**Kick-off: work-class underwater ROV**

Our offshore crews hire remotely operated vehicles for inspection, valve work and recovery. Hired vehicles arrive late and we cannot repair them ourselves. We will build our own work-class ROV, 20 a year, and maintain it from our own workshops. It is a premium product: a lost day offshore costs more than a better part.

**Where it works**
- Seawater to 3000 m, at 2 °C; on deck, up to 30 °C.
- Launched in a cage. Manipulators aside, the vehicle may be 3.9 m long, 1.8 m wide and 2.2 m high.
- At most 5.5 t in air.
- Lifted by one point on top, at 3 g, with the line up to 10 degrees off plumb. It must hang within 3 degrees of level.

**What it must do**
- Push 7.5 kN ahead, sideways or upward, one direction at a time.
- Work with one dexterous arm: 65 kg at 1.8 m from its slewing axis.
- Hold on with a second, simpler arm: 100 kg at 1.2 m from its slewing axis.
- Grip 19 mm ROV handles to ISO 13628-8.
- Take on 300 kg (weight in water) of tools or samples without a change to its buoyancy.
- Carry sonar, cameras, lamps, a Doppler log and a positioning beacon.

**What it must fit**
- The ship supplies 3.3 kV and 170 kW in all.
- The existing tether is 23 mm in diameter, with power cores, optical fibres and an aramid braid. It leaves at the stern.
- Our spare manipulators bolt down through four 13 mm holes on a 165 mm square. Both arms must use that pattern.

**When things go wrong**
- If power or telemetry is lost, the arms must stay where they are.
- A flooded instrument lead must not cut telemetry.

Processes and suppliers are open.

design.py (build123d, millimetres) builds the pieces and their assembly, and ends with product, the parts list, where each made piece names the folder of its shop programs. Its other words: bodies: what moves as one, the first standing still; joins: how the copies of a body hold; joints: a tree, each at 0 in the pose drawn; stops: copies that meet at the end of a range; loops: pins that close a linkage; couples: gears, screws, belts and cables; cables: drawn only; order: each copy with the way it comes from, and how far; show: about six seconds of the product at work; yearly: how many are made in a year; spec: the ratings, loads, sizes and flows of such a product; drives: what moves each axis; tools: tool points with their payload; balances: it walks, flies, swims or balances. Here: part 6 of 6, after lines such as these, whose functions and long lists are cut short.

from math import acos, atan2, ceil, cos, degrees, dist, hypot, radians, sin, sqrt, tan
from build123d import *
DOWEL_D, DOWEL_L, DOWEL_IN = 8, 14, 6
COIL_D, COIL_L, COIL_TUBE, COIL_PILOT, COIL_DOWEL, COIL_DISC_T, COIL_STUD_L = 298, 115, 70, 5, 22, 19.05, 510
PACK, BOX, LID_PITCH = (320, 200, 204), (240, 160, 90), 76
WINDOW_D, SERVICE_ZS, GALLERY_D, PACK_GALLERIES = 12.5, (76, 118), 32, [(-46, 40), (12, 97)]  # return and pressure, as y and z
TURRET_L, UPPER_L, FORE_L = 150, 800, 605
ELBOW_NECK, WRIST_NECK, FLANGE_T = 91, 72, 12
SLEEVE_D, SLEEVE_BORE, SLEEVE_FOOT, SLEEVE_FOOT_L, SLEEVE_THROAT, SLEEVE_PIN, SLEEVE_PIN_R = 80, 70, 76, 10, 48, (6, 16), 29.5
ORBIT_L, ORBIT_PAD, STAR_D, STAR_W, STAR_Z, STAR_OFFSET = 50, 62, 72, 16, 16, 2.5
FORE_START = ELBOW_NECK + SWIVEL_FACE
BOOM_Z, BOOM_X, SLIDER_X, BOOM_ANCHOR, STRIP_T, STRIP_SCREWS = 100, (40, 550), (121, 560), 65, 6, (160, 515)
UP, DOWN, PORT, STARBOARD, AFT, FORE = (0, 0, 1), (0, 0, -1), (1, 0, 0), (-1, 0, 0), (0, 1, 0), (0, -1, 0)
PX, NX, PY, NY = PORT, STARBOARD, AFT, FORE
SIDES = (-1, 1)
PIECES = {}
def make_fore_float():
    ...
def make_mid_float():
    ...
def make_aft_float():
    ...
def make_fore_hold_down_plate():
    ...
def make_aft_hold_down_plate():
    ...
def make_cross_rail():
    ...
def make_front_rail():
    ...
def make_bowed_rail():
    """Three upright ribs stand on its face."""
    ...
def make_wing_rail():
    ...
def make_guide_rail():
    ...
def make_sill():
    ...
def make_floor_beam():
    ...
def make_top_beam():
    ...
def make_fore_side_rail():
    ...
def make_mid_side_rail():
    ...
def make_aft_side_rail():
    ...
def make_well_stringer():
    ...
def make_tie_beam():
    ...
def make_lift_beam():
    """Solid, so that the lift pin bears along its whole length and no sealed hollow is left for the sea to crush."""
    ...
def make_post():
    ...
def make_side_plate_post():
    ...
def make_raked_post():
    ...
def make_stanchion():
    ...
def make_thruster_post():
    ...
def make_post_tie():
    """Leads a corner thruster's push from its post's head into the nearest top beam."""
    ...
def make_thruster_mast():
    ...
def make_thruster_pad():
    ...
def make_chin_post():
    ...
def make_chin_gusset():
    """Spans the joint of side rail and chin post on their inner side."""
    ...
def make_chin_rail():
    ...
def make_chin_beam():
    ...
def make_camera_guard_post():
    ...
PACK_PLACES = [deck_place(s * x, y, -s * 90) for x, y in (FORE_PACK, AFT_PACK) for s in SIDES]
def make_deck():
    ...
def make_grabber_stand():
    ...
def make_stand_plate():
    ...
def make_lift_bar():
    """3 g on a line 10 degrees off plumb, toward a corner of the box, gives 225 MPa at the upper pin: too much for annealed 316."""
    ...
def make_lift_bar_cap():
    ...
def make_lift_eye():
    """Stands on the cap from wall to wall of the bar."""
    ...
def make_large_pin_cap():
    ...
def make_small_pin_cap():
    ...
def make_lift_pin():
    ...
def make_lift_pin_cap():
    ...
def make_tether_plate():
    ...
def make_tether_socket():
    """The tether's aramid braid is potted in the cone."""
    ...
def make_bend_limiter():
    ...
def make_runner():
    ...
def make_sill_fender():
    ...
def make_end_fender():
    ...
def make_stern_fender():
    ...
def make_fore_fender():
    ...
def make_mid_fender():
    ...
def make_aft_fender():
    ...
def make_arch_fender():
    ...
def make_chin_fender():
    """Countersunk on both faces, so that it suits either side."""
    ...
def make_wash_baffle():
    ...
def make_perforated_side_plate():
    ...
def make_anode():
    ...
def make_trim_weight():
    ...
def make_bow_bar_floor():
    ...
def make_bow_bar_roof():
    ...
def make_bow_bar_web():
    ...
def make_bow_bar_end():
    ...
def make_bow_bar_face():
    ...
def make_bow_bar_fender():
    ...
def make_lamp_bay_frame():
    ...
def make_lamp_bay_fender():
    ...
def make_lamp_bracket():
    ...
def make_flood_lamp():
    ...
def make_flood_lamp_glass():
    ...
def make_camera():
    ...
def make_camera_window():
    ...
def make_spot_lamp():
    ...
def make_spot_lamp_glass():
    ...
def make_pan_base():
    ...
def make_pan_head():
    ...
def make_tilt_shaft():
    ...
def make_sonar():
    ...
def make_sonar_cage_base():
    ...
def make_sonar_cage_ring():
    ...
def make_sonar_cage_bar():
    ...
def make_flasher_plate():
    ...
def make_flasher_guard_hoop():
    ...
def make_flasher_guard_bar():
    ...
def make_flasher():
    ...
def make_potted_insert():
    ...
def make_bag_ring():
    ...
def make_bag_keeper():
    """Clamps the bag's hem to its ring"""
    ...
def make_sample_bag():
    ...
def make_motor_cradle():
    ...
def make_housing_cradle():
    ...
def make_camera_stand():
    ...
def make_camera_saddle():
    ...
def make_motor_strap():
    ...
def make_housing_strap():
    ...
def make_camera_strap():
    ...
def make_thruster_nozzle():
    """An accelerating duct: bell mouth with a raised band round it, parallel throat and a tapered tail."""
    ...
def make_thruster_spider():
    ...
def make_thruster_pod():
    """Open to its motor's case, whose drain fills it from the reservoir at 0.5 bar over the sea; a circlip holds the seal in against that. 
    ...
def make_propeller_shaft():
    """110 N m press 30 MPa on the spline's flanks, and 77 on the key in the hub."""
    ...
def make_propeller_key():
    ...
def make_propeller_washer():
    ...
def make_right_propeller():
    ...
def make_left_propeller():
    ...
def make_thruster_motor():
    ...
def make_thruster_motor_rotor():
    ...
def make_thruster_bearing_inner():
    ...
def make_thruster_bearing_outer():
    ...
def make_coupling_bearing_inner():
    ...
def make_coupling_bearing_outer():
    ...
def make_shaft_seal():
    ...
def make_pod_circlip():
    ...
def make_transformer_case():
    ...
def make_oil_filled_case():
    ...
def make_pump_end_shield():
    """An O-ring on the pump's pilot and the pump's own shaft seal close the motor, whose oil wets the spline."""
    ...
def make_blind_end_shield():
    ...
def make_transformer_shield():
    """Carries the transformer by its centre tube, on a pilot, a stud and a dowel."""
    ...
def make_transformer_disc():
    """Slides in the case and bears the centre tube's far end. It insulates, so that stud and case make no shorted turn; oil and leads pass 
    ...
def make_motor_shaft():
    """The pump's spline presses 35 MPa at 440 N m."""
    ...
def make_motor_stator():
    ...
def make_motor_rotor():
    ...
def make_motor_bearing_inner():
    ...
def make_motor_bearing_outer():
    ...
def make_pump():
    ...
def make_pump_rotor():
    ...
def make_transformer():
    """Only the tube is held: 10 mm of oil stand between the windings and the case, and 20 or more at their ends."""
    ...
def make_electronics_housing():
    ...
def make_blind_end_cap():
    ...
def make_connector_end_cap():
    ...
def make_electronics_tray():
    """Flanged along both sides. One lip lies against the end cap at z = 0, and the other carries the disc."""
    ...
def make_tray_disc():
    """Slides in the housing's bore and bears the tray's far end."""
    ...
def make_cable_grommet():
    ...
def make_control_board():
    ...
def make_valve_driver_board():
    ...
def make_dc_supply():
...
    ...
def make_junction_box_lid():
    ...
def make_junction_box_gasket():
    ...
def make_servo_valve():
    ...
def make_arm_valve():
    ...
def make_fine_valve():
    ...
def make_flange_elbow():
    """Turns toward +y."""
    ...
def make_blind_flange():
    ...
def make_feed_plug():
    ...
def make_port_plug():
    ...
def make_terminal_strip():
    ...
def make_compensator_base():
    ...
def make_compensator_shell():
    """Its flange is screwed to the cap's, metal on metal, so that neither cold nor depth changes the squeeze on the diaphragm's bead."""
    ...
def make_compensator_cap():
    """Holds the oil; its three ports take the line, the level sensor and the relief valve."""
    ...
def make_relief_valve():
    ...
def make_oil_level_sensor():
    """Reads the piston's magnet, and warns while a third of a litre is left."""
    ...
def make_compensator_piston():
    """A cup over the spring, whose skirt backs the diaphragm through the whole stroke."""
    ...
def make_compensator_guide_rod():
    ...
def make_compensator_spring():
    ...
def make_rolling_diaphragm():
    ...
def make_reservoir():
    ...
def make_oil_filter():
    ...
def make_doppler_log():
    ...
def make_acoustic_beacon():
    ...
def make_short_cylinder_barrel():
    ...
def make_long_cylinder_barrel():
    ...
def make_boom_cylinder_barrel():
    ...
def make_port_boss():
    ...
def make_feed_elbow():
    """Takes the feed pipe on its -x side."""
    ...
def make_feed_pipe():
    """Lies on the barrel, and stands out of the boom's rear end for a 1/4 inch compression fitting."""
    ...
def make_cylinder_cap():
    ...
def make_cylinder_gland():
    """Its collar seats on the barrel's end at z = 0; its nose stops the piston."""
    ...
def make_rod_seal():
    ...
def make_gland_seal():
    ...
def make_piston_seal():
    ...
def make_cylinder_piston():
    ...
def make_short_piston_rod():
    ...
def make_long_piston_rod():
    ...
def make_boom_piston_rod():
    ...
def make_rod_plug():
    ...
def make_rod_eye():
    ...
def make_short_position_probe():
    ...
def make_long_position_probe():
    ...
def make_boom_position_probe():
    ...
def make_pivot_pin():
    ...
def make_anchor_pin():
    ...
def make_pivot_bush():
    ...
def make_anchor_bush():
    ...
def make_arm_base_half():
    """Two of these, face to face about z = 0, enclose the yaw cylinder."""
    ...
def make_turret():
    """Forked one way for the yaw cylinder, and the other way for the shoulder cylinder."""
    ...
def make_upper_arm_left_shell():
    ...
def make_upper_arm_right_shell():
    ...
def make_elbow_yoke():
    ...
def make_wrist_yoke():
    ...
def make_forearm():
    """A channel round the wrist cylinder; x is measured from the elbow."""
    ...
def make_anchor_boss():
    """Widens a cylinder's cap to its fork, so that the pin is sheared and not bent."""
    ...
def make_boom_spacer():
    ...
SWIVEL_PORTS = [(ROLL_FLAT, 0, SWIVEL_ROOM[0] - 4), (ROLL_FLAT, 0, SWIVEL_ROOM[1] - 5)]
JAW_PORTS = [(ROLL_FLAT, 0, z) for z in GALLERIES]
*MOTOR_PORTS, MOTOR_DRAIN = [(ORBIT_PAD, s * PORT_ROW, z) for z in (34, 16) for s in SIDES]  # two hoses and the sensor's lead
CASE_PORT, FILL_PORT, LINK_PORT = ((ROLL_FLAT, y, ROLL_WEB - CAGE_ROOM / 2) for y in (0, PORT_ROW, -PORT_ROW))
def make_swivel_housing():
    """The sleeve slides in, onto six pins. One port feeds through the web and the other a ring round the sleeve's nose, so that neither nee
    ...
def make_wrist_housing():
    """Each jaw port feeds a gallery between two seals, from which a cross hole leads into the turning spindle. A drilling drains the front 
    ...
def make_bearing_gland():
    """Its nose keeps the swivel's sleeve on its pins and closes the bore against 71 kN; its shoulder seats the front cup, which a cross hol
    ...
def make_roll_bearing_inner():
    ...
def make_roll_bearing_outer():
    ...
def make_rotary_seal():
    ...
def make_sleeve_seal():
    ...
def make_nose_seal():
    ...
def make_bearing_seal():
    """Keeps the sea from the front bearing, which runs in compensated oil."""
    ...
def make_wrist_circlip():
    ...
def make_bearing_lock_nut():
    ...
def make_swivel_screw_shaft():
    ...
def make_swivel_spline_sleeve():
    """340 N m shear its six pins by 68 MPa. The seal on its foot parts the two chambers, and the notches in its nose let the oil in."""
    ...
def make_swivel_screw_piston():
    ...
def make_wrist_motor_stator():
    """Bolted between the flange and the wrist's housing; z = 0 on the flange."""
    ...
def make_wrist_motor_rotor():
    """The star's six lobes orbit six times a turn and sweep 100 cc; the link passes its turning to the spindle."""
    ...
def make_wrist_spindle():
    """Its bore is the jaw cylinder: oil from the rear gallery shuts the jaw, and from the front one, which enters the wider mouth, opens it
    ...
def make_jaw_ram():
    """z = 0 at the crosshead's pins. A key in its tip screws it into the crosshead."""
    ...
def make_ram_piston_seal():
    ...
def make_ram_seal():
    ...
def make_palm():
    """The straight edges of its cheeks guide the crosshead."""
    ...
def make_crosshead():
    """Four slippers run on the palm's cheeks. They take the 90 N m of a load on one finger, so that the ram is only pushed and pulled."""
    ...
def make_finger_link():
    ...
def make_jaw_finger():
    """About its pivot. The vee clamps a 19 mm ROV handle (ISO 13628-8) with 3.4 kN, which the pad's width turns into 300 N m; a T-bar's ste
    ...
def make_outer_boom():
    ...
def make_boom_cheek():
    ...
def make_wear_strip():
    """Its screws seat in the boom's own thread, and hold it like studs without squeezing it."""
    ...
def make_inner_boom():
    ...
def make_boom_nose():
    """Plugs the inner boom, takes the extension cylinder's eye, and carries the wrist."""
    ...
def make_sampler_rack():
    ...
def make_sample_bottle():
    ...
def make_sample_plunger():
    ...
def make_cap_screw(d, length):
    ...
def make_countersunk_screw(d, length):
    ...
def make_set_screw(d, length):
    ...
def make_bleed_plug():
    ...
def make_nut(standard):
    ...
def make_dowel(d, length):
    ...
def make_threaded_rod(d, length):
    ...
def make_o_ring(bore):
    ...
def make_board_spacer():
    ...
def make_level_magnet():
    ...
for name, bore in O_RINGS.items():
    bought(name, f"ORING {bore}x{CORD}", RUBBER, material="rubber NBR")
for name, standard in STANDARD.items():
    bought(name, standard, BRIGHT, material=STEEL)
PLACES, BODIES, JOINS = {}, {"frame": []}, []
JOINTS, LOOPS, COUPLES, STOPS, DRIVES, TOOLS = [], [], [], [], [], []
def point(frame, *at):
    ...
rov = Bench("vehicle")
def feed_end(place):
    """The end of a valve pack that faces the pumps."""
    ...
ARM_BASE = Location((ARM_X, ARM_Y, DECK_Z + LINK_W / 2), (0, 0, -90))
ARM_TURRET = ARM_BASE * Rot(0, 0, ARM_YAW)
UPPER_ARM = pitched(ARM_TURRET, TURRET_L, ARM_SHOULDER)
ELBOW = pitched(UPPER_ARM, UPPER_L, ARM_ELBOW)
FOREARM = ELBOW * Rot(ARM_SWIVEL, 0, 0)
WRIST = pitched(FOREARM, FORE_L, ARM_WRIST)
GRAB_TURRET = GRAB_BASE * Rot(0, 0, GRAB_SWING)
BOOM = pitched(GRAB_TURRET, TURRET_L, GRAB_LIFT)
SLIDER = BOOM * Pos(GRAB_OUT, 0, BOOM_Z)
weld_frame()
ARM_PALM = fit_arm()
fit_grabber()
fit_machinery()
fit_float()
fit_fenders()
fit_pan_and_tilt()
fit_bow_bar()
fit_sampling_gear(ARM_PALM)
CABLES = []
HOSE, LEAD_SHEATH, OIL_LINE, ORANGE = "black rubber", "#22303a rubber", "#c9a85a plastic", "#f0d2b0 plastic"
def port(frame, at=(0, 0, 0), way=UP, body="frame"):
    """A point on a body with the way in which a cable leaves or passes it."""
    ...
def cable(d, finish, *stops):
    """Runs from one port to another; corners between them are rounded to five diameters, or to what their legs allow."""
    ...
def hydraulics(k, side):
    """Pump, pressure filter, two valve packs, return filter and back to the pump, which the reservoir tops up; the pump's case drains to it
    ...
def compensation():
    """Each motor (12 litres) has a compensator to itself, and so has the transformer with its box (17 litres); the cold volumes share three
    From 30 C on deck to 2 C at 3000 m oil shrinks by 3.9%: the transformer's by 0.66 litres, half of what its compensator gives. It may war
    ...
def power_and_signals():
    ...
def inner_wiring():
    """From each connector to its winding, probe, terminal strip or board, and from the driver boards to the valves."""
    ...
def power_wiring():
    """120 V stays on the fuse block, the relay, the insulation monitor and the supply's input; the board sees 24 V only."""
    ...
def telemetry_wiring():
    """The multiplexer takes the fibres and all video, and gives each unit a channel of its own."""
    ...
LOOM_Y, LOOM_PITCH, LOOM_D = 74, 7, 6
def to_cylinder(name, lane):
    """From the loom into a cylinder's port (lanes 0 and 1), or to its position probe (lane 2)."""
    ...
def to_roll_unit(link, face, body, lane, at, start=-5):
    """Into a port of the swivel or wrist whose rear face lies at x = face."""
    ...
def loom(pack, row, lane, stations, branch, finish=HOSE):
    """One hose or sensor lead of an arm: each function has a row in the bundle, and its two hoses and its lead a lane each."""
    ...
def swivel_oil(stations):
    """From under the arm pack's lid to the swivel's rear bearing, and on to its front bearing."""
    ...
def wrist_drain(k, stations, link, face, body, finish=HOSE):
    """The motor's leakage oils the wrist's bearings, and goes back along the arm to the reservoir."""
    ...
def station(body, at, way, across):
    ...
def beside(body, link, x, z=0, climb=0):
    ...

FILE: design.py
def arm_looms():
    arm = [
        station("frame", (450, 520, 310), (0.6, -0.5, 0.6), AFT),
        beside("frame", ARM_BASE, -190, 190),
        beside("arm turret", ARM_TURRET, 0, 100, -45),
        beside("arm turret", ARM_TURRET, TURRET_L - 45, -10),
        beside("upper arm", UPPER_ARM, 110),
        beside("upper arm", UPPER_ARM, UPPER_L / 2 - 60),
        beside("upper arm", UPPER_ARM, UPPER_L - 170),
        beside("elbow", ELBOW, -20, 40, 30),
        beside("forearm", FOREARM, FORE_START + 5),
        beside("forearm", FOREARM, FORE_L - 150),
        beside("wrist", WRIST, -35, 20, 15),
    ]
    below = [station("frame", (-425, 360, 200), FORE, UP)]
    turret = [*below, station("frame", (-385, 250, 318), UP, AFT), beside("grabber turret", GRAB_TURRET, 110, -105), beside("boom", BOOM, 30, -125)]
    into_boom = [*turret[:2], station("frame", (-470, 270, 530), (-1, 0, 0.4), AFT)]
    bight = [
        *below,
        station("frame", (-560, 250, 240), (-1, -0.3, 0.4), AFT),
        station("frame", (-654, 200, 440), (0, -0.1, 1), AFT),
        station("frame", (-520, 110, 700), (0.75, -0.5, 0.45), AFT),
        station("boom", (-325, 0, 736), (0.8, -0.56, -0.1), AFT),
        station("inner boom", (-81, -235, 585), (0.55, -0.6, -0.55), AFT),
    ]
    *wrap, (body, at, way) = [port(frame, (0, LOOM_PITCH, LOOM_PITCH / 2), PX, body) for body, frame in bight[1:]]
    cable(22, ORANGE, *wrap, (body, at, -way))  # spiral wrap
    for lane in range(3):
        loom(1, 0, lane, [], to_cylinder("shoulder yaw", lane))
        loom(1, 1, lane, arm[:5], to_cylinder("shoulder pitch", lane))
        loom(1, 2, lane, arm[:8], to_roll_unit(ELBOW, ELBOW_NECK, "elbow", lane, (*SWIVEL_PORTS, CASE_PORT)[lane]))
        loom(1, 3, lane, arm, to_roll_unit(WRIST, WRIST_NECK, "wrist", lane, MOTOR_PORTS[lane]))
        loom(1, 5, lane, arm[:9], to_cylinder("wrist pitch", lane))
        loom(1, 6, lane, arm[:6], to_cylinder("elbow pitch", lane))
        loom(0, 0, lane, [station("frame", (-470, 560, 380), (-0.4, 0, 1), AFT)], to_cylinder("grabber swing", lane))
        loom(0, 1, lane, turret, to_cylinder("grabber lift", lane)[1:])
        loom(0, 2, lane, into_boom, to_cylinder("grabber extension", lane))
        loom(0, 3, lane, bight, to_roll_unit(SLIDER, SLIDER_X[1] + FLANGE_T, "inner boom", lane, MOTOR_PORTS[lane]), ORANGE)
    for lane in range(2):
        loom(1, 4, lane, arm, to_roll_unit(WRIST, WRIST_NECK + ORBIT_L, "wrist", lane, JAW_PORTS[lane], -5 - ORBIT_L))
        loom(0, 4, lane, bight, to_roll_unit(SLIDER, SLIDER_X[1] + FLANGE_T + ORBIT_L, "inner boom", lane, JAW_PORTS[lane], -5 - ORBIT_L), ORANGE)
    swivel_oil(arm[1:8])
    wrist_drain(1, arm, WRIST, WRIST_NECK, "wrist")
    wrist_drain(0, bight, SLIDER, SLIDER_X[1] + FLANGE_T, "inner boom", ORANGE)


for k, side in enumerate(SIDES):
    hydraulics(k, side)
compensation()
power_and_signals()
inner_wiring()
power_wiring()
telemetry_wiring()
arm_looms()


def placed(piece, shape):
    return [place * shape for place in PLACES[piece]]


if __name__ == "__main__":
    assembly = Compound(children=[
        *placed("Fore float", make_fore_float()),  # Fore float
        *placed("Mid float", make_mid_float()),  # Mid float
        *placed("Aft float", make_aft_float()),  # Aft float
        *placed("Fore hold-down plate", make_fore_hold_down_plate()),  # Fore hold-down plate
        *placed("Aft hold-down plate", make_aft_hold_down_plate()),  # Aft hold-down plate
        *placed("Cross rail", make_cross_rail()),  # Cross rail
        *placed("Front rail", make_front_rail()),  # Front rail
        *placed("Bowed rail", make_bowed_rail()),  # Bowed rail
        *placed("Wing rail", make_wing_rail()),  # Wing rail
        *placed("Guide rail", make_guide_rail()),  # Guide rail
        *placed("Sill", make_sill()),  # Sill
        *placed("Floor beam", make_floor_beam()),  # Floor beam
        *placed("Top beam", make_top_beam()),  # Top beam
        *placed("Fore side rail", make_fore_side_rail()),  # Fore side rail
        *placed("Mid side rail", make_mid_side_rail()),  # Mid side rail
        *placed("Aft side rail", make_aft_side_rail()),  # Aft side rail
        *placed("Well stringer", make_well_stringer()),  # Well stringer
        *placed("Tie beam", make_tie_beam()),  # Tie beam
        *placed("Lift beam", make_lift_beam()),  # Lift beam
        *placed("Post", make_post()),  # Post
        *placed("Side plate post", make_side_plate_post()),  # Side plate post
        *placed("Raked post", make_raked_post()),  # Raked post
        *placed("Stanchion", make_stanchion()),  # Stanchion
        *placed("Thruster post", make_thruster_post()),  # Thruster post
        *placed("Post tie", make_post_tie()),  # Post tie
        *placed("Thruster mast", make_thruster_mast()),  # Thruster mast
        *placed("Thruster pad", make_thruster_pad()),  # Thruster pad
        *placed("Chin post", make_chin_post()),  # Chin post
        *placed("Chin gusset", make_chin_gusset()),  # Chin gusset
        *placed("Chin rail", make_chin_rail()),  # Chin rail
        *placed("Chin beam", make_chin_beam()),  # Chin beam
        *placed("Camera guard post", make_camera_guard_post()),  # Camera guard post
        *placed("Deck", make_deck()),  # Deck
        *placed("Grabber stand", make_grabber_stand()),  # Grabber stand
        *placed("Stand plate", make_stand_plate()),  # Stand plate
        *placed("Lift bar", make_lift_bar()),  # Lift bar
        *placed("Lift bar cap", make_lift_bar_cap()),  # Lift bar cap
        *placed("Lift eye", make_lift_eye()),  # Lift eye
        *placed("Large pin cap", make_large_pin_cap()),  # Large pin cap
        *placed("Small pin cap", make_small_pin_cap()),  # Small pin cap
        *placed("Lift pin", make_lift_pin()),  # Lift pin
        *placed("Lift pin cap", make_lift_pin_cap()),  # Lift pin cap
        *placed("Tether plate", make_tether_plate()),  # Tether plate
        *placed("Tether socket", make_tether_socket()),  # Tether socket
        *placed("Bend limiter", make_bend_limiter()),  # Bend limiter
        *placed("Runner", make_runner()),  # Runner
        *placed("Sill fender", make_sill_fender()),  # Sill fender
        *placed("End fender", make_end_fender()),  # End fender
        *placed("Stern fender", make_stern_fender()),  # Stern fender
        *placed("Fore fender", make_fore_fender()),  # Fore fender
        *placed("Mid fender", make_mid_fender()),  # Mid fender
        *placed("Aft fender", make_aft_fender()),  # Aft fender
        *placed("Arch fender", make_arch_fender()),  # Arch fender
        *placed("Chin fender", make_chin_fender()),  # Chin fender
        *placed("Wash baffle", make_wash_baffle()),  # Wash baffle
        *placed("Perforated side plate", make_perforated_side_plate()),  # Perforated side plate
        *placed("Anode", make_anode()),  # Anode
        *placed("Trim weight", make_trim_weight()),  # Trim weight
        *placed("Bow bar floor", make_bow_bar_floor()),  # Bow bar floor
        *placed("Bow bar roof", make_bow_bar_roof()),  # Bow bar roof
        *placed("Bow bar web", make_bow_bar_web()),  # Bow bar web
        *placed("Bow bar end", make_bow_bar_end()),  # Bow bar end
        *placed("Bow bar face", make_bow_bar_face()),  # Bow bar face
        *placed("Bow bar fender", make_bow_bar_fender()),  # Bow bar fender
        *placed("Lamp bay frame", make_lamp_bay_frame()),  # Lamp bay frame
        *placed("Lamp bay fender", make_lamp_bay_fender()),  # Lamp bay fender
        *placed("Lamp bracket", make_lamp_bracket()),  # Lamp bracket
        *placed("Flood lamp", make_flood_lamp()),  # Flood lamp
        *placed("Flood lamp glass", make_flood_lamp_glass()),  # Flood lamp glass
        *placed("Camera", make_camera()),  # Camera
        *placed("Camera window", make_camera_window()),  # Camera window
        *placed("Spot lamp", make_spot_lamp()),  # Spot lamp
        *placed("Spot lamp glass", make_spot_lamp_glass()),  # Spot lamp glass
        *placed("Pan base", make_pan_base()),  # Pan base
        *placed("Pan head", make_pan_head()),  # Pan head
        *placed("Tilt shaft", make_tilt_shaft()),  # Tilt shaft
        *placed("Sonar", make_sonar()),  # Sonar
        *placed("Sonar cage base", make_sonar_cage_base()),  # Sonar cage base
        *placed("Sonar cage ring", make_sonar_cage_ring()),  # Sonar cage ring
        *placed("Sonar cage bar", make_sonar_cage_bar()),  # Sonar cage bar
        *placed("Flasher plate", make_flasher_plate()),  # Flasher plate
        *placed("Flasher guard hoop", make_flasher_guard_hoop()),  # Flasher guard hoop
        *placed("Flasher guard bar", make_flasher_guard_bar()),  # Flasher guard bar
        *placed("Flasher", make_flasher()),  # Flasher
        *placed("Potted insert", make_potted_insert()),  # Potted insert
        *placed("Bag ring", make_bag_ring()),  # Bag ring

        *placed("Bag keeper", make_bag_keeper()),  # Bag keeper
        *placed("Sample bag", make_sample_bag()),  # Sample bag
        *placed("Motor cradle", make_motor_cradle()),  # Motor cradle
        *placed("Housing cradle", make_housing_cradle()),  # Housing cradle
        *placed("Camera stand", make_camera_stand()),  # Camera stand
        *placed("Camera saddle", make_camera_saddle()),  # Camera saddle
        *placed("Motor strap", make_motor_strap()),  # Motor strap
        *placed("Housing strap", make_housing_strap()),  # Housing strap
        *placed("Camera strap", make_camera_strap()),  # Camera strap
        *placed("Thruster nozzle", make_thruster_nozzle()),  # Thruster nozzle
        *placed("Thruster spider", make_thruster_spider()),  # Thruster spider
        *placed("Thruster pod", make_thruster_pod()),  # Thruster pod
        *placed("Propeller shaft", make_propeller_shaft()),  # Propeller shaft
        *placed("Propeller key", make_propeller_key()),  # Propeller key
        *placed("Propeller washer", make_propeller_washer()),  # Propeller washer
        *placed("Right propeller", make_right_propeller()),  # Right propeller
        *placed("Left propeller", make_left_propeller()),  # Left propeller
        *placed("Thruster motor", make_thruster_motor()),  # Thruster motor
        *placed("Thruster motor rotor", make_thruster_motor_rotor()),  # Thruster motor rotor
        *placed("Thruster bearing inner", make_thruster_bearing_inner()),  # Thruster bearing inner
        *placed("Thruster bearing outer", make_thruster_bearing_outer()),  # Thruster bearing outer
        *placed("Coupling bearing inner", make_coupling_bearing_inner()),  # Coupling bearing inner
        *placed("Coupling bearing outer", make_coupling_bearing_outer()),  # Coupling bearing outer
        *placed("Shaft seal", make_shaft_seal()),  # Shaft seal
        *placed("Pod circlip", make_pod_circlip()),  # Pod circlip
        *placed("Transformer case", make_transformer_case()),  # Transformer case
        *placed("Oil-filled case", make_oil_filled_case()),  # Oil-filled case
        *placed("Pump end shield", make_pump_end_shield()),  # Pump end shield
        *placed("Blind end shield", make_blind_end_shield()),  # Blind end shield
        *placed("Transformer shield", make_transformer_shield()),  # Transformer shield
        *placed("Transformer disc", make_transformer_disc()),  # Transformer disc
        *placed("Motor shaft", make_motor_shaft()),  # Motor shaft
        *placed("Motor stator", make_motor_stator()),  # Motor stator
        *placed("Motor rotor", make_motor_rotor()),  # Motor rotor
        *placed("Motor bearing inner", make_motor_bearing_inner()),  # Motor bearing inner
        *placed("Motor bearing outer", make_motor_bearing_outer()),  # Motor bearing outer
        *placed("Pump", make_pump()),  # Pump
        *placed("Pump rotor", make_pump_rotor()),  # Pump rotor
        *placed("Transformer", make_transformer()),  # Transformer
        *placed("Electronics housing", make_electronics_housing()),  # Electronics housing
        *placed("Blind end cap", make_blind_end_cap()),  # Blind end cap
        *placed("Connector end cap", make_connector_end_cap()),  # Connector end cap
        *placed("Electronics tray", make_electronics_tray()),  # Electronics tray
        *placed("Tray disc", make_tray_disc()),  # Tray disc
        *placed("Cable grommet", make_cable_grommet()),  # Cable grommet
        *placed("Control board", make_control_board()),  # Control board
        *placed("Valve driver board", make_valve_driver_board()),  # Valve driver board
        *placed("DC supply", make_dc_supply()),  # DC supply
        *placed("Fuse block", make_fuse_block()),  # Fuse block
        *placed("Lamp relay", make_lamp_relay()),  # Lamp relay
        *placed("Insulation monitor", make_insulation_monitor()),  # Insulation monitor
        *placed("Fibre multiplexer", make_fibre_multiplexer()),  # Fibre multiplexer
        *placed("Gyro", make_gyro()),  # Gyro
        *placed("Bulkhead connector", make_bulkhead_connector()),  # Bulkhead connector
        *placed("Blanking plug", make_blanking_plug()),  # Blanking plug
        *placed("Power penetrator", make_power_penetrator()),  # Power penetrator
        *placed("Depth gauge", make_depth_gauge()),  # Depth gauge
        *placed("Valve block", make_valve_block()),  # Valve block
        *placed("Junction box", make_junction_box()),  # Junction box
        *placed("High-voltage box", make_high_voltage_box()),  # High-voltage box
        *placed("Valve pack frame", make_valve_pack_frame()),  # Valve pack frame
        *placed("Junction box frame", make_junction_box_frame()),  # Junction box frame
        *placed("Valve pack lid", make_valve_pack_lid()),  # Valve pack lid
        *placed("Valve pack gasket", make_valve_pack_gasket()),  # Valve pack gasket
        *placed("Junction box lid", make_junction_box_lid()),  # Junction box lid
        *placed("Junction box gasket", make_junction_box_gasket()),  # Junction box gasket
        *placed("Servo valve", make_servo_valve()),  # Servo valve
        *placed("Arm valve", make_arm_valve()),  # Arm valve
        *placed("Fine valve", make_fine_valve()),  # Fine valve
        *placed("Flange elbow", make_flange_elbow()),  # Flange elbow
        *placed("Blind flange", make_blind_flange()),  # Blind flange
        *placed("Feed plug", make_feed_plug()),  # Feed plug
        *placed("Port plug", make_port_plug()),  # Port plug
        *placed("Terminal strip", make_terminal_strip()),  # Terminal strip
        *placed("Compensator base", make_compensator_base()),  # Compensator base
        *placed("Compensator shell", make_compensator_shell()),  # Compensator shell
        *placed("Compensator cap", make_compensator_cap()),  # Compensator cap
        *placed("Relief valve", make_relief_valve()),  # Relief valve
        *placed("Oil level sensor", make_oil_level_sensor()),  # Oil level sensor
        *placed("Compensator piston", make_compensator_piston()),  # Compensator piston
        *placed("Compensator guide rod", make_compensator_guide_rod()),  # Compensator guide rod
        *placed("Compensator spring", make_compensator_spring()),  # Compensator spring
        *placed("Rolling diaphragm", make_rolling_diaphragm()),  # Rolling diaphragm
        *placed("Reservoir", make_reservoir()),  # Reservoir
        *placed("Oil filter", make_oil_filter()),  # Oil filter
        *placed("Doppler log", make_doppler_log()),  # Doppler log
        *placed("Acoustic beacon", make_acoustic_beacon()),  # Acoustic beacon
        *placed("Short cylinder barrel", make_short_cylinder_barrel()),  # Short cylinder barrel
        *placed("Long cylinder barrel", make_long_cylinder_barrel()),  # Long cylinder barrel
        *placed("Boom cylinder barrel", make_boom_cylinder_barrel()),  # Boom cylinder barrel
        *placed("Port boss", make_port_boss()),  # Port boss
        *placed("Feed elbow", make_feed_elbow()),  # Feed elbow
        *placed("Feed pipe", make_feed_pipe()),  # Feed pipe
        *placed("Cylinder cap", make_cylinder_cap()),  # Cylinder cap
        *placed("Cylinder gland", make_cylinder_gland()),  # Cylinder gland
        *placed("Rod seal", make_rod_seal()),  # Rod seal
        *placed("Gland seal", make_gland_seal()),  # Gland seal
        *placed("Piston seal", make_piston_seal()),  # Piston seal
        *placed("Cylinder piston", make_cylinder_piston()),  # Cylinder piston
        *placed("Short piston rod", make_short_piston_rod()),  # Short piston rod
        *placed("Long piston rod", make_long_piston_rod()),  # Long piston rod
        *placed("Boom piston rod", make_boom_piston_rod()),  # Boom piston rod
        *placed("Rod plug", make_rod_plug()),  # Rod plug
        *placed("Rod eye", make_rod_eye()),  # Rod eye
        *placed("Short position probe", make_short_position_probe()),  # Short position probe
        *placed("Long position probe", make_long_position_probe()),  # Long position probe
        *placed("Boom position probe", make_boom_position_probe()),  # Boom position probe
        *placed("Pivot pin", make_pivot_pin()),  # Pivot pin
        *placed("Anchor pin", make_anchor_pin()),  # Anchor pin
        *placed("Pivot bush", make_pivot_bush()),  # Pivot bush
        *placed("Anchor bush", make_anchor_bush()),  # Anchor bush
        *placed("Arm base half", make_arm_base_half()),  # Arm base half
        *placed("Turret", make_turret()),  # Turret
        *placed("Upper arm left shell", make_upper_arm_left_shell()),  # Upper arm left shell
        *placed("Upper arm right shell", make_upper_arm_right_shell()),  # Upper arm right shell
        *placed("Elbow yoke", make_elbow_yoke()),  # Elbow yoke
        *placed("Wrist yoke", make_wrist_yoke()),  # Wrist yoke
        *placed("Forearm", make_forearm()),  # Forearm
        *placed("Anchor boss", make_anchor_boss()),  # Anchor boss
        *placed("Boom spacer", make_boom_spacer()),  # Boom spacer
        *placed("Swivel housing", make_swivel_housing()),  # Swivel housing
        *placed("Wrist housing", make_wrist_housing()),  # Wrist housing
        *placed("Bearing gland", make_bearing_gland()),  # Bearing gland
        *placed("Roll bearing inner", make_roll_bearing_inner()),  # Roll bearing inner
        *placed("Roll bearing outer", make_roll_bearing_outer()),  # Roll bearing outer
        *placed("Rotary seal", make_rotary_seal()),  # Rotary seal
        *placed("Sleeve seal", make_sleeve_seal()),  # Sleeve seal
        *placed("Nose seal", make_nose_seal()),  # Nose seal
        *placed("Bearing seal", make_bearing_seal()),  # Bearing seal
        *placed("Wrist circlip", make_wrist_circlip()),  # Wrist circlip
        *placed("Bearing lock nut", make_bearing_lock_nut()),  # Bearing lock nut
        *placed("Swivel screw shaft", make_swivel_screw_shaft()),  # Swivel screw shaft
        *placed("Swivel spline sleeve", make_swivel_spline_sleeve()),  # Swivel spline sleeve
        *placed("Swivel screw piston", make_swivel_screw_piston()),  # Swivel screw piston
        *placed("Wrist motor stator", make_wrist_motor_stator()),  # Wrist motor stator
        *placed("Wrist motor rotor", make_wrist_motor_rotor()),  # Wrist motor rotor
        *placed("Wrist spindle", make_wrist_spindle()),  # Wrist spindle
        *placed("Jaw ram", make_jaw_ram()),  # Jaw ram
        *placed("Ram piston seal", make_ram_piston_seal()),  # Ram piston seal
        *placed("Ram seal", make_ram_seal()),  # Ram seal
        *placed("Palm", make_palm()),  # Palm
        *placed("Crosshead", make_crosshead()),  # Crosshead
        *placed("Finger link", make_finger_link()),  # Finger link
        *placed("Jaw finger", make_jaw_finger()),  # Jaw finger
        *placed("Outer boom", make_outer_boom()),  # Outer boom
        *placed("Boom cheek", make_boom_cheek()),  # Boom cheek
        *placed("Wear strip", make_wear_strip()),  # Wear strip
        *placed("Inner boom", make_inner_boom()),  # Inner boom
        *placed("Boom nose", make_boom_nose()),  # Boom nose
        *placed("Sampler rack", make_sampler_rack()),  # Sampler rack
        *placed("Sample bottle", make_sample_bottle()),  # Sample bottle
        *placed("Sample plunger", make_sample_plunger()),  # Sample plunger
        *placed("Bleed plug", make_bleed_plug()),  # Bleed plug
        *placed("Board spacer", make_board_spacer()),  # Board spacer
        *placed("Level magnet", make_level_magnet()),  # Level magnet
        *placed("Case O-ring", make_o_ring(315)),  # Case O-ring
        *placed("Housing O-ring", make_o_ring(200)),  # Housing O-ring
        *placed("Pump O-ring", make_o_ring(126)),  # Pump O-ring
        *placed("Gland O-ring", make_o_ring(89)),  # Gland O-ring
        *placed("Pod O-ring", make_o_ring(79)),  # Pod O-ring
        *placed("Flange O-ring", make_o_ring(75)),  # Flange O-ring
        *placed("Lock nut M8", make_nut("ISO7040 M8")),  # Lock nut M8
        *placed("Lock nut M16", make_nut("ISO7040 M16")),  # Lock nut M16
        *placed("Lock nut M20", make_nut("ISO7040 M20")),  # Lock nut M20
        *placed("Tie rod", make_threaded_rod(20, 1080)),  # Tie rod
        *placed("Trim rod", make_threaded_rod(16, 350)),  # Trim rod
        *placed("Compensator tie rod", make_threaded_rod(8, 305)),  # Compensator tie rod
        *placed("Transformer stud", make_threaded_rod(16, COIL_STUD_L)),  # Transformer stud
        *placed("Transformer washer", make_propeller_washer()),  # Transformer washer
        *placed("Trim washer", make_propeller_washer()),  # Trim washer
        *placed("Dowel", make_dowel(DOWEL_D, DOWEL_L)),  # Dowel
        *placed("Sleeve pin", make_dowel(*SLEEVE_PIN)),  # Sleeve pin
        *placed("Lever pin", make_dowel(16, 70)),  # Lever pin
        *placed("Nose pin", make_dowel(16, 60)),  # Nose pin
        *placed("Finger pin", make_dowel(12, 70)),  # Finger pin
        *placed("Link pin", make_dowel(10, 50)),  # Link pin
        *placed("Core peg with thread sealant", make_set_screw(12, 25)),  # Core peg with thread sealant
        *placed("Countersunk screw M8x20 thread lock", make_countersunk_screw(8, 20)),  # Countersunk screw M8x20 thread lock
        *placed("Cap screw M8x25 thread lock", make_cap_screw(8, 25)),  # Cap screw M8x25 thread lock
        *placed("Cap screw M8x22 thread lock", make_cap_screw(8, 22)),  # Cap screw M8x22 thread lock
        *placed("Cap screw M8x80 thread lock", make_cap_screw(8, 80)),  # Cap screw M8x80 thread lock
        *placed("Cap screw M8x45 thread lock", make_cap_screw(8, 45)),  # Cap screw M8x45 thread lock
        *placed("Cap screw M12x120 thread lock", make_cap_screw(12, 120)),  # Cap screw M12x120 thread lock
        *placed("Cap screw M6x10 thread lock", make_cap_screw(6, 10)),  # Cap screw M6x10 thread lock
        *placed("Countersunk screw M8x25 thread lock", make_countersunk_screw(8, 25)),  # Countersunk screw M8x25 thread lock
        *placed("Cap screw M8x30 thread lock", make_cap_screw(8, 30)),  # Cap screw M8x30 thread lock
        *placed("Cap screw M16x100 thread lock", make_cap_screw(16, 100)),  # Cap screw M16x100 thread lock
        *placed("Cap screw M12x45 thread lock", make_cap_screw(12, 45)),  # Cap screw M12x45 thread lock
        *placed("Cap screw M8x20 thread lock", make_cap_screw(8, 20)),  # Cap screw M8x20 thread lock
        *placed("Cap screw M6x14 nylon patch", make_cap_screw(6, 14)),  # Cap screw M6x14 nylon patch
        *placed("Cap screw M3x6 thread lock", make_cap_screw(3, 6)),  # Cap screw M3x6 thread lock
        *placed("Cap screw M4x12 thread lock", make_cap_screw(4, 12)),  # Cap screw M4x12 thread lock
        *placed("Cap screw M10x55 thread lock", make_cap_screw(10, 55)),  # Cap screw M10x55 thread lock
        *placed("Cap screw M8x60 thread lock", make_cap_screw(8, 60)),  # Cap screw M8x60 thread lock
        *placed("Cap screw M12x65 thread lock", make_cap_screw(12, 65)),  # Cap screw M12x65 thread lock
        *placed("Cap screw M10x30 thread lock", make_cap_screw(10, 30)),  # Cap screw M10x30 thread lock
        *placed("Cap screw M6x30 nylon patch", make_cap_screw(6, 30)),  # Cap screw M6x30 nylon patch
        *placed("Cap screw M10x80 thread lock", make_cap_screw(10, 80)),  # Cap screw M10x80 thread lock
        *placed("Cap screw M10x35 thread lock", make_cap_screw(10, 35)),  # Cap screw M10x35 thread lock
        *placed("Cap screw M10x45 thread lock", make_cap_screw(10, 45)),  # Cap screw M10x45 thread lock
        *placed("Countersunk screw M8x35 thread lock", make_countersunk_screw(8, 35)),  # Countersunk screw M8x35 thread lock
        *placed("Cap screw M8x12 thread lock", make_cap_screw(8, 12)),  # Cap screw M8x12 thread lock
        *placed("Cap screw M10x20 thread lock", make_cap_screw(10, 20)),  # Cap screw M10x20 thread lock
        *placed("Cap screw M6x16 thread lock", make_cap_screw(6, 16)),  # Cap screw M6x16 thread lock
    ])

PROPELLERS = [j["name"] for j in JOINTS if j["name"].endswith(("propeller", "pump shaft"))]
GALLERY_FLOWS = [  # each pack's pressure gallery, from end to end
    {"of": "oil", "bar": 207, "bore": 8, **{end: point(place, s * feed_end(place) * (PACK[0] / 2 - 20), *PACK_GALLERIES[1]) for end, s in zip(("out", "in"), SIDES)}}
    for place in PACK_PLACES
]


def running(turns, **moves):
    return {"move": {**{name: 360 * turns for name in PROPELLERS}, **{name.replace("_", " "): to for name, to in moves.items()}}, "seconds": 2}


product = {
    "name": "Work-class underwater ROV",
    "yearly": 20,
    "pieces": PIECES,
    "bodies": BODIES,
    "joins": JOINS,
    # The lever joints' ranges are set on their probes, short of the pistons' own stops; swivel, pan and tilt stop inside their units
    "joints": JOINTS,
    "loops": LOOPS,
    "couples": COUPLES,
    "stops": STOPS,
    # At 207 bar a cylinder pushes 32.9 kN and pulls 24.9. Pushing, shoulder and lift give 2810 N m level, 1780 lowered and 1270 upright, where the load has least lever;
    # the elbow 1270 to 2960; yaw, swing and wrist 900 to 1800. One rating stands for each range; a brake is a pair of lock valves or a worm.
    # The wrists have lock valves only, and their motors leak: each still needs a spring-applied brake
    "drives": DRIVES,
    "tools": TOOLS,
    "balances": True,  # it swims
    # Rails. 3300 V three-phase from the ship, 2 x 20 A: tether, high-voltage box, one cable to each pump motor.
    # 3300 V single-phase behind the ship's 1 A breaker: tether, box, transformer.
    # 120 V, 8 A used of 27: transformer, fuse block (16 A); from it the DC supply (8 A), and by the lamp relay each flood lamp (2.1 A, fused 4).
    # 24 V, 25 A: the supply's two outputs, fused 12 A each, feed the two control boards. Each outlet is a 4 A fuse and a high-side switch, with ground and a data pair of its own.
    # Power board, 3.6 A: arm pack 1; port thruster pack 1; instrument box (starboard thruster pack, stern camera) 1.3; insulation monitor; the lamp relay's two inputs.
    # Telemetry board, 8.2 A, by the link: to the bow box sonar 0.7, pan and tilt with the cameras 2.3 and spot lamp 2.5, an outlet each;
    # grabber pack 1; Doppler log 0.4; gyro 0.5. Multiplexer and depth gauge are unswitched, so that no outlet's fuse takes the telemetry with it.
    # Commands and data: fibres, multiplexer, and from it one isolated RS-485 channel to each valve pack, instrument and control board,
    # so that a flooded lead stops only its own unit and the sonar's stream delays nothing. Video comes to the multiplexer on its own cores.
    # Each pack's driver board switches its eight valves and reads the 5 V probes, angle sensors or oil levels on its second connector.
    # 207 bar, 2 x 200 litres a minute: pump, filter, packs, and two hoses from one valve to each thruster, cylinder and roll unit.
    # The stop button is on the ship and opens the 3300 V contactors; without power or telemetry the valves centre and lock the arms, but the wrists may creep until they have brakes.
    "cables": CABLES,
    "order": rov.steps,
    "show": [
        running(2, shoulder_yaw=20, shoulder_pitch=-45, elbow_pitch=60, wrist_pitch=30, camera_pan=45, camera_tilt=-35, grabber_swing=-55, grabber_lift=25, grabber_jaw=-13),
        running(4, shoulder_yaw=-10, shoulder_pitch=-60, elbow_pitch=75, elbow_swivel=40, wrist_pitch=10, arm_roll=120, grabber_extension=260, grabber_roll=110, grabber_jaw=14),
        running(6, shoulder_yaw=0, shoulder_pitch=0, elbow_pitch=0, elbow_swivel=0, wrist_pitch=0, arm_roll=0, camera_pan=-20, camera_tilt=-10, grabber_extension=0, grabber_roll=0),
        running(8, camera_pan=0, camera_tilt=0, grabber_swing=0, grabber_lift=0, grabber_jaw=0),
    ],
    "spec": {"grams": 4000000, "depth_m": 3000, "volts": 3300, "watts": 170000, "ambient": 30, "flows": GALLERY_FLOWS},
}
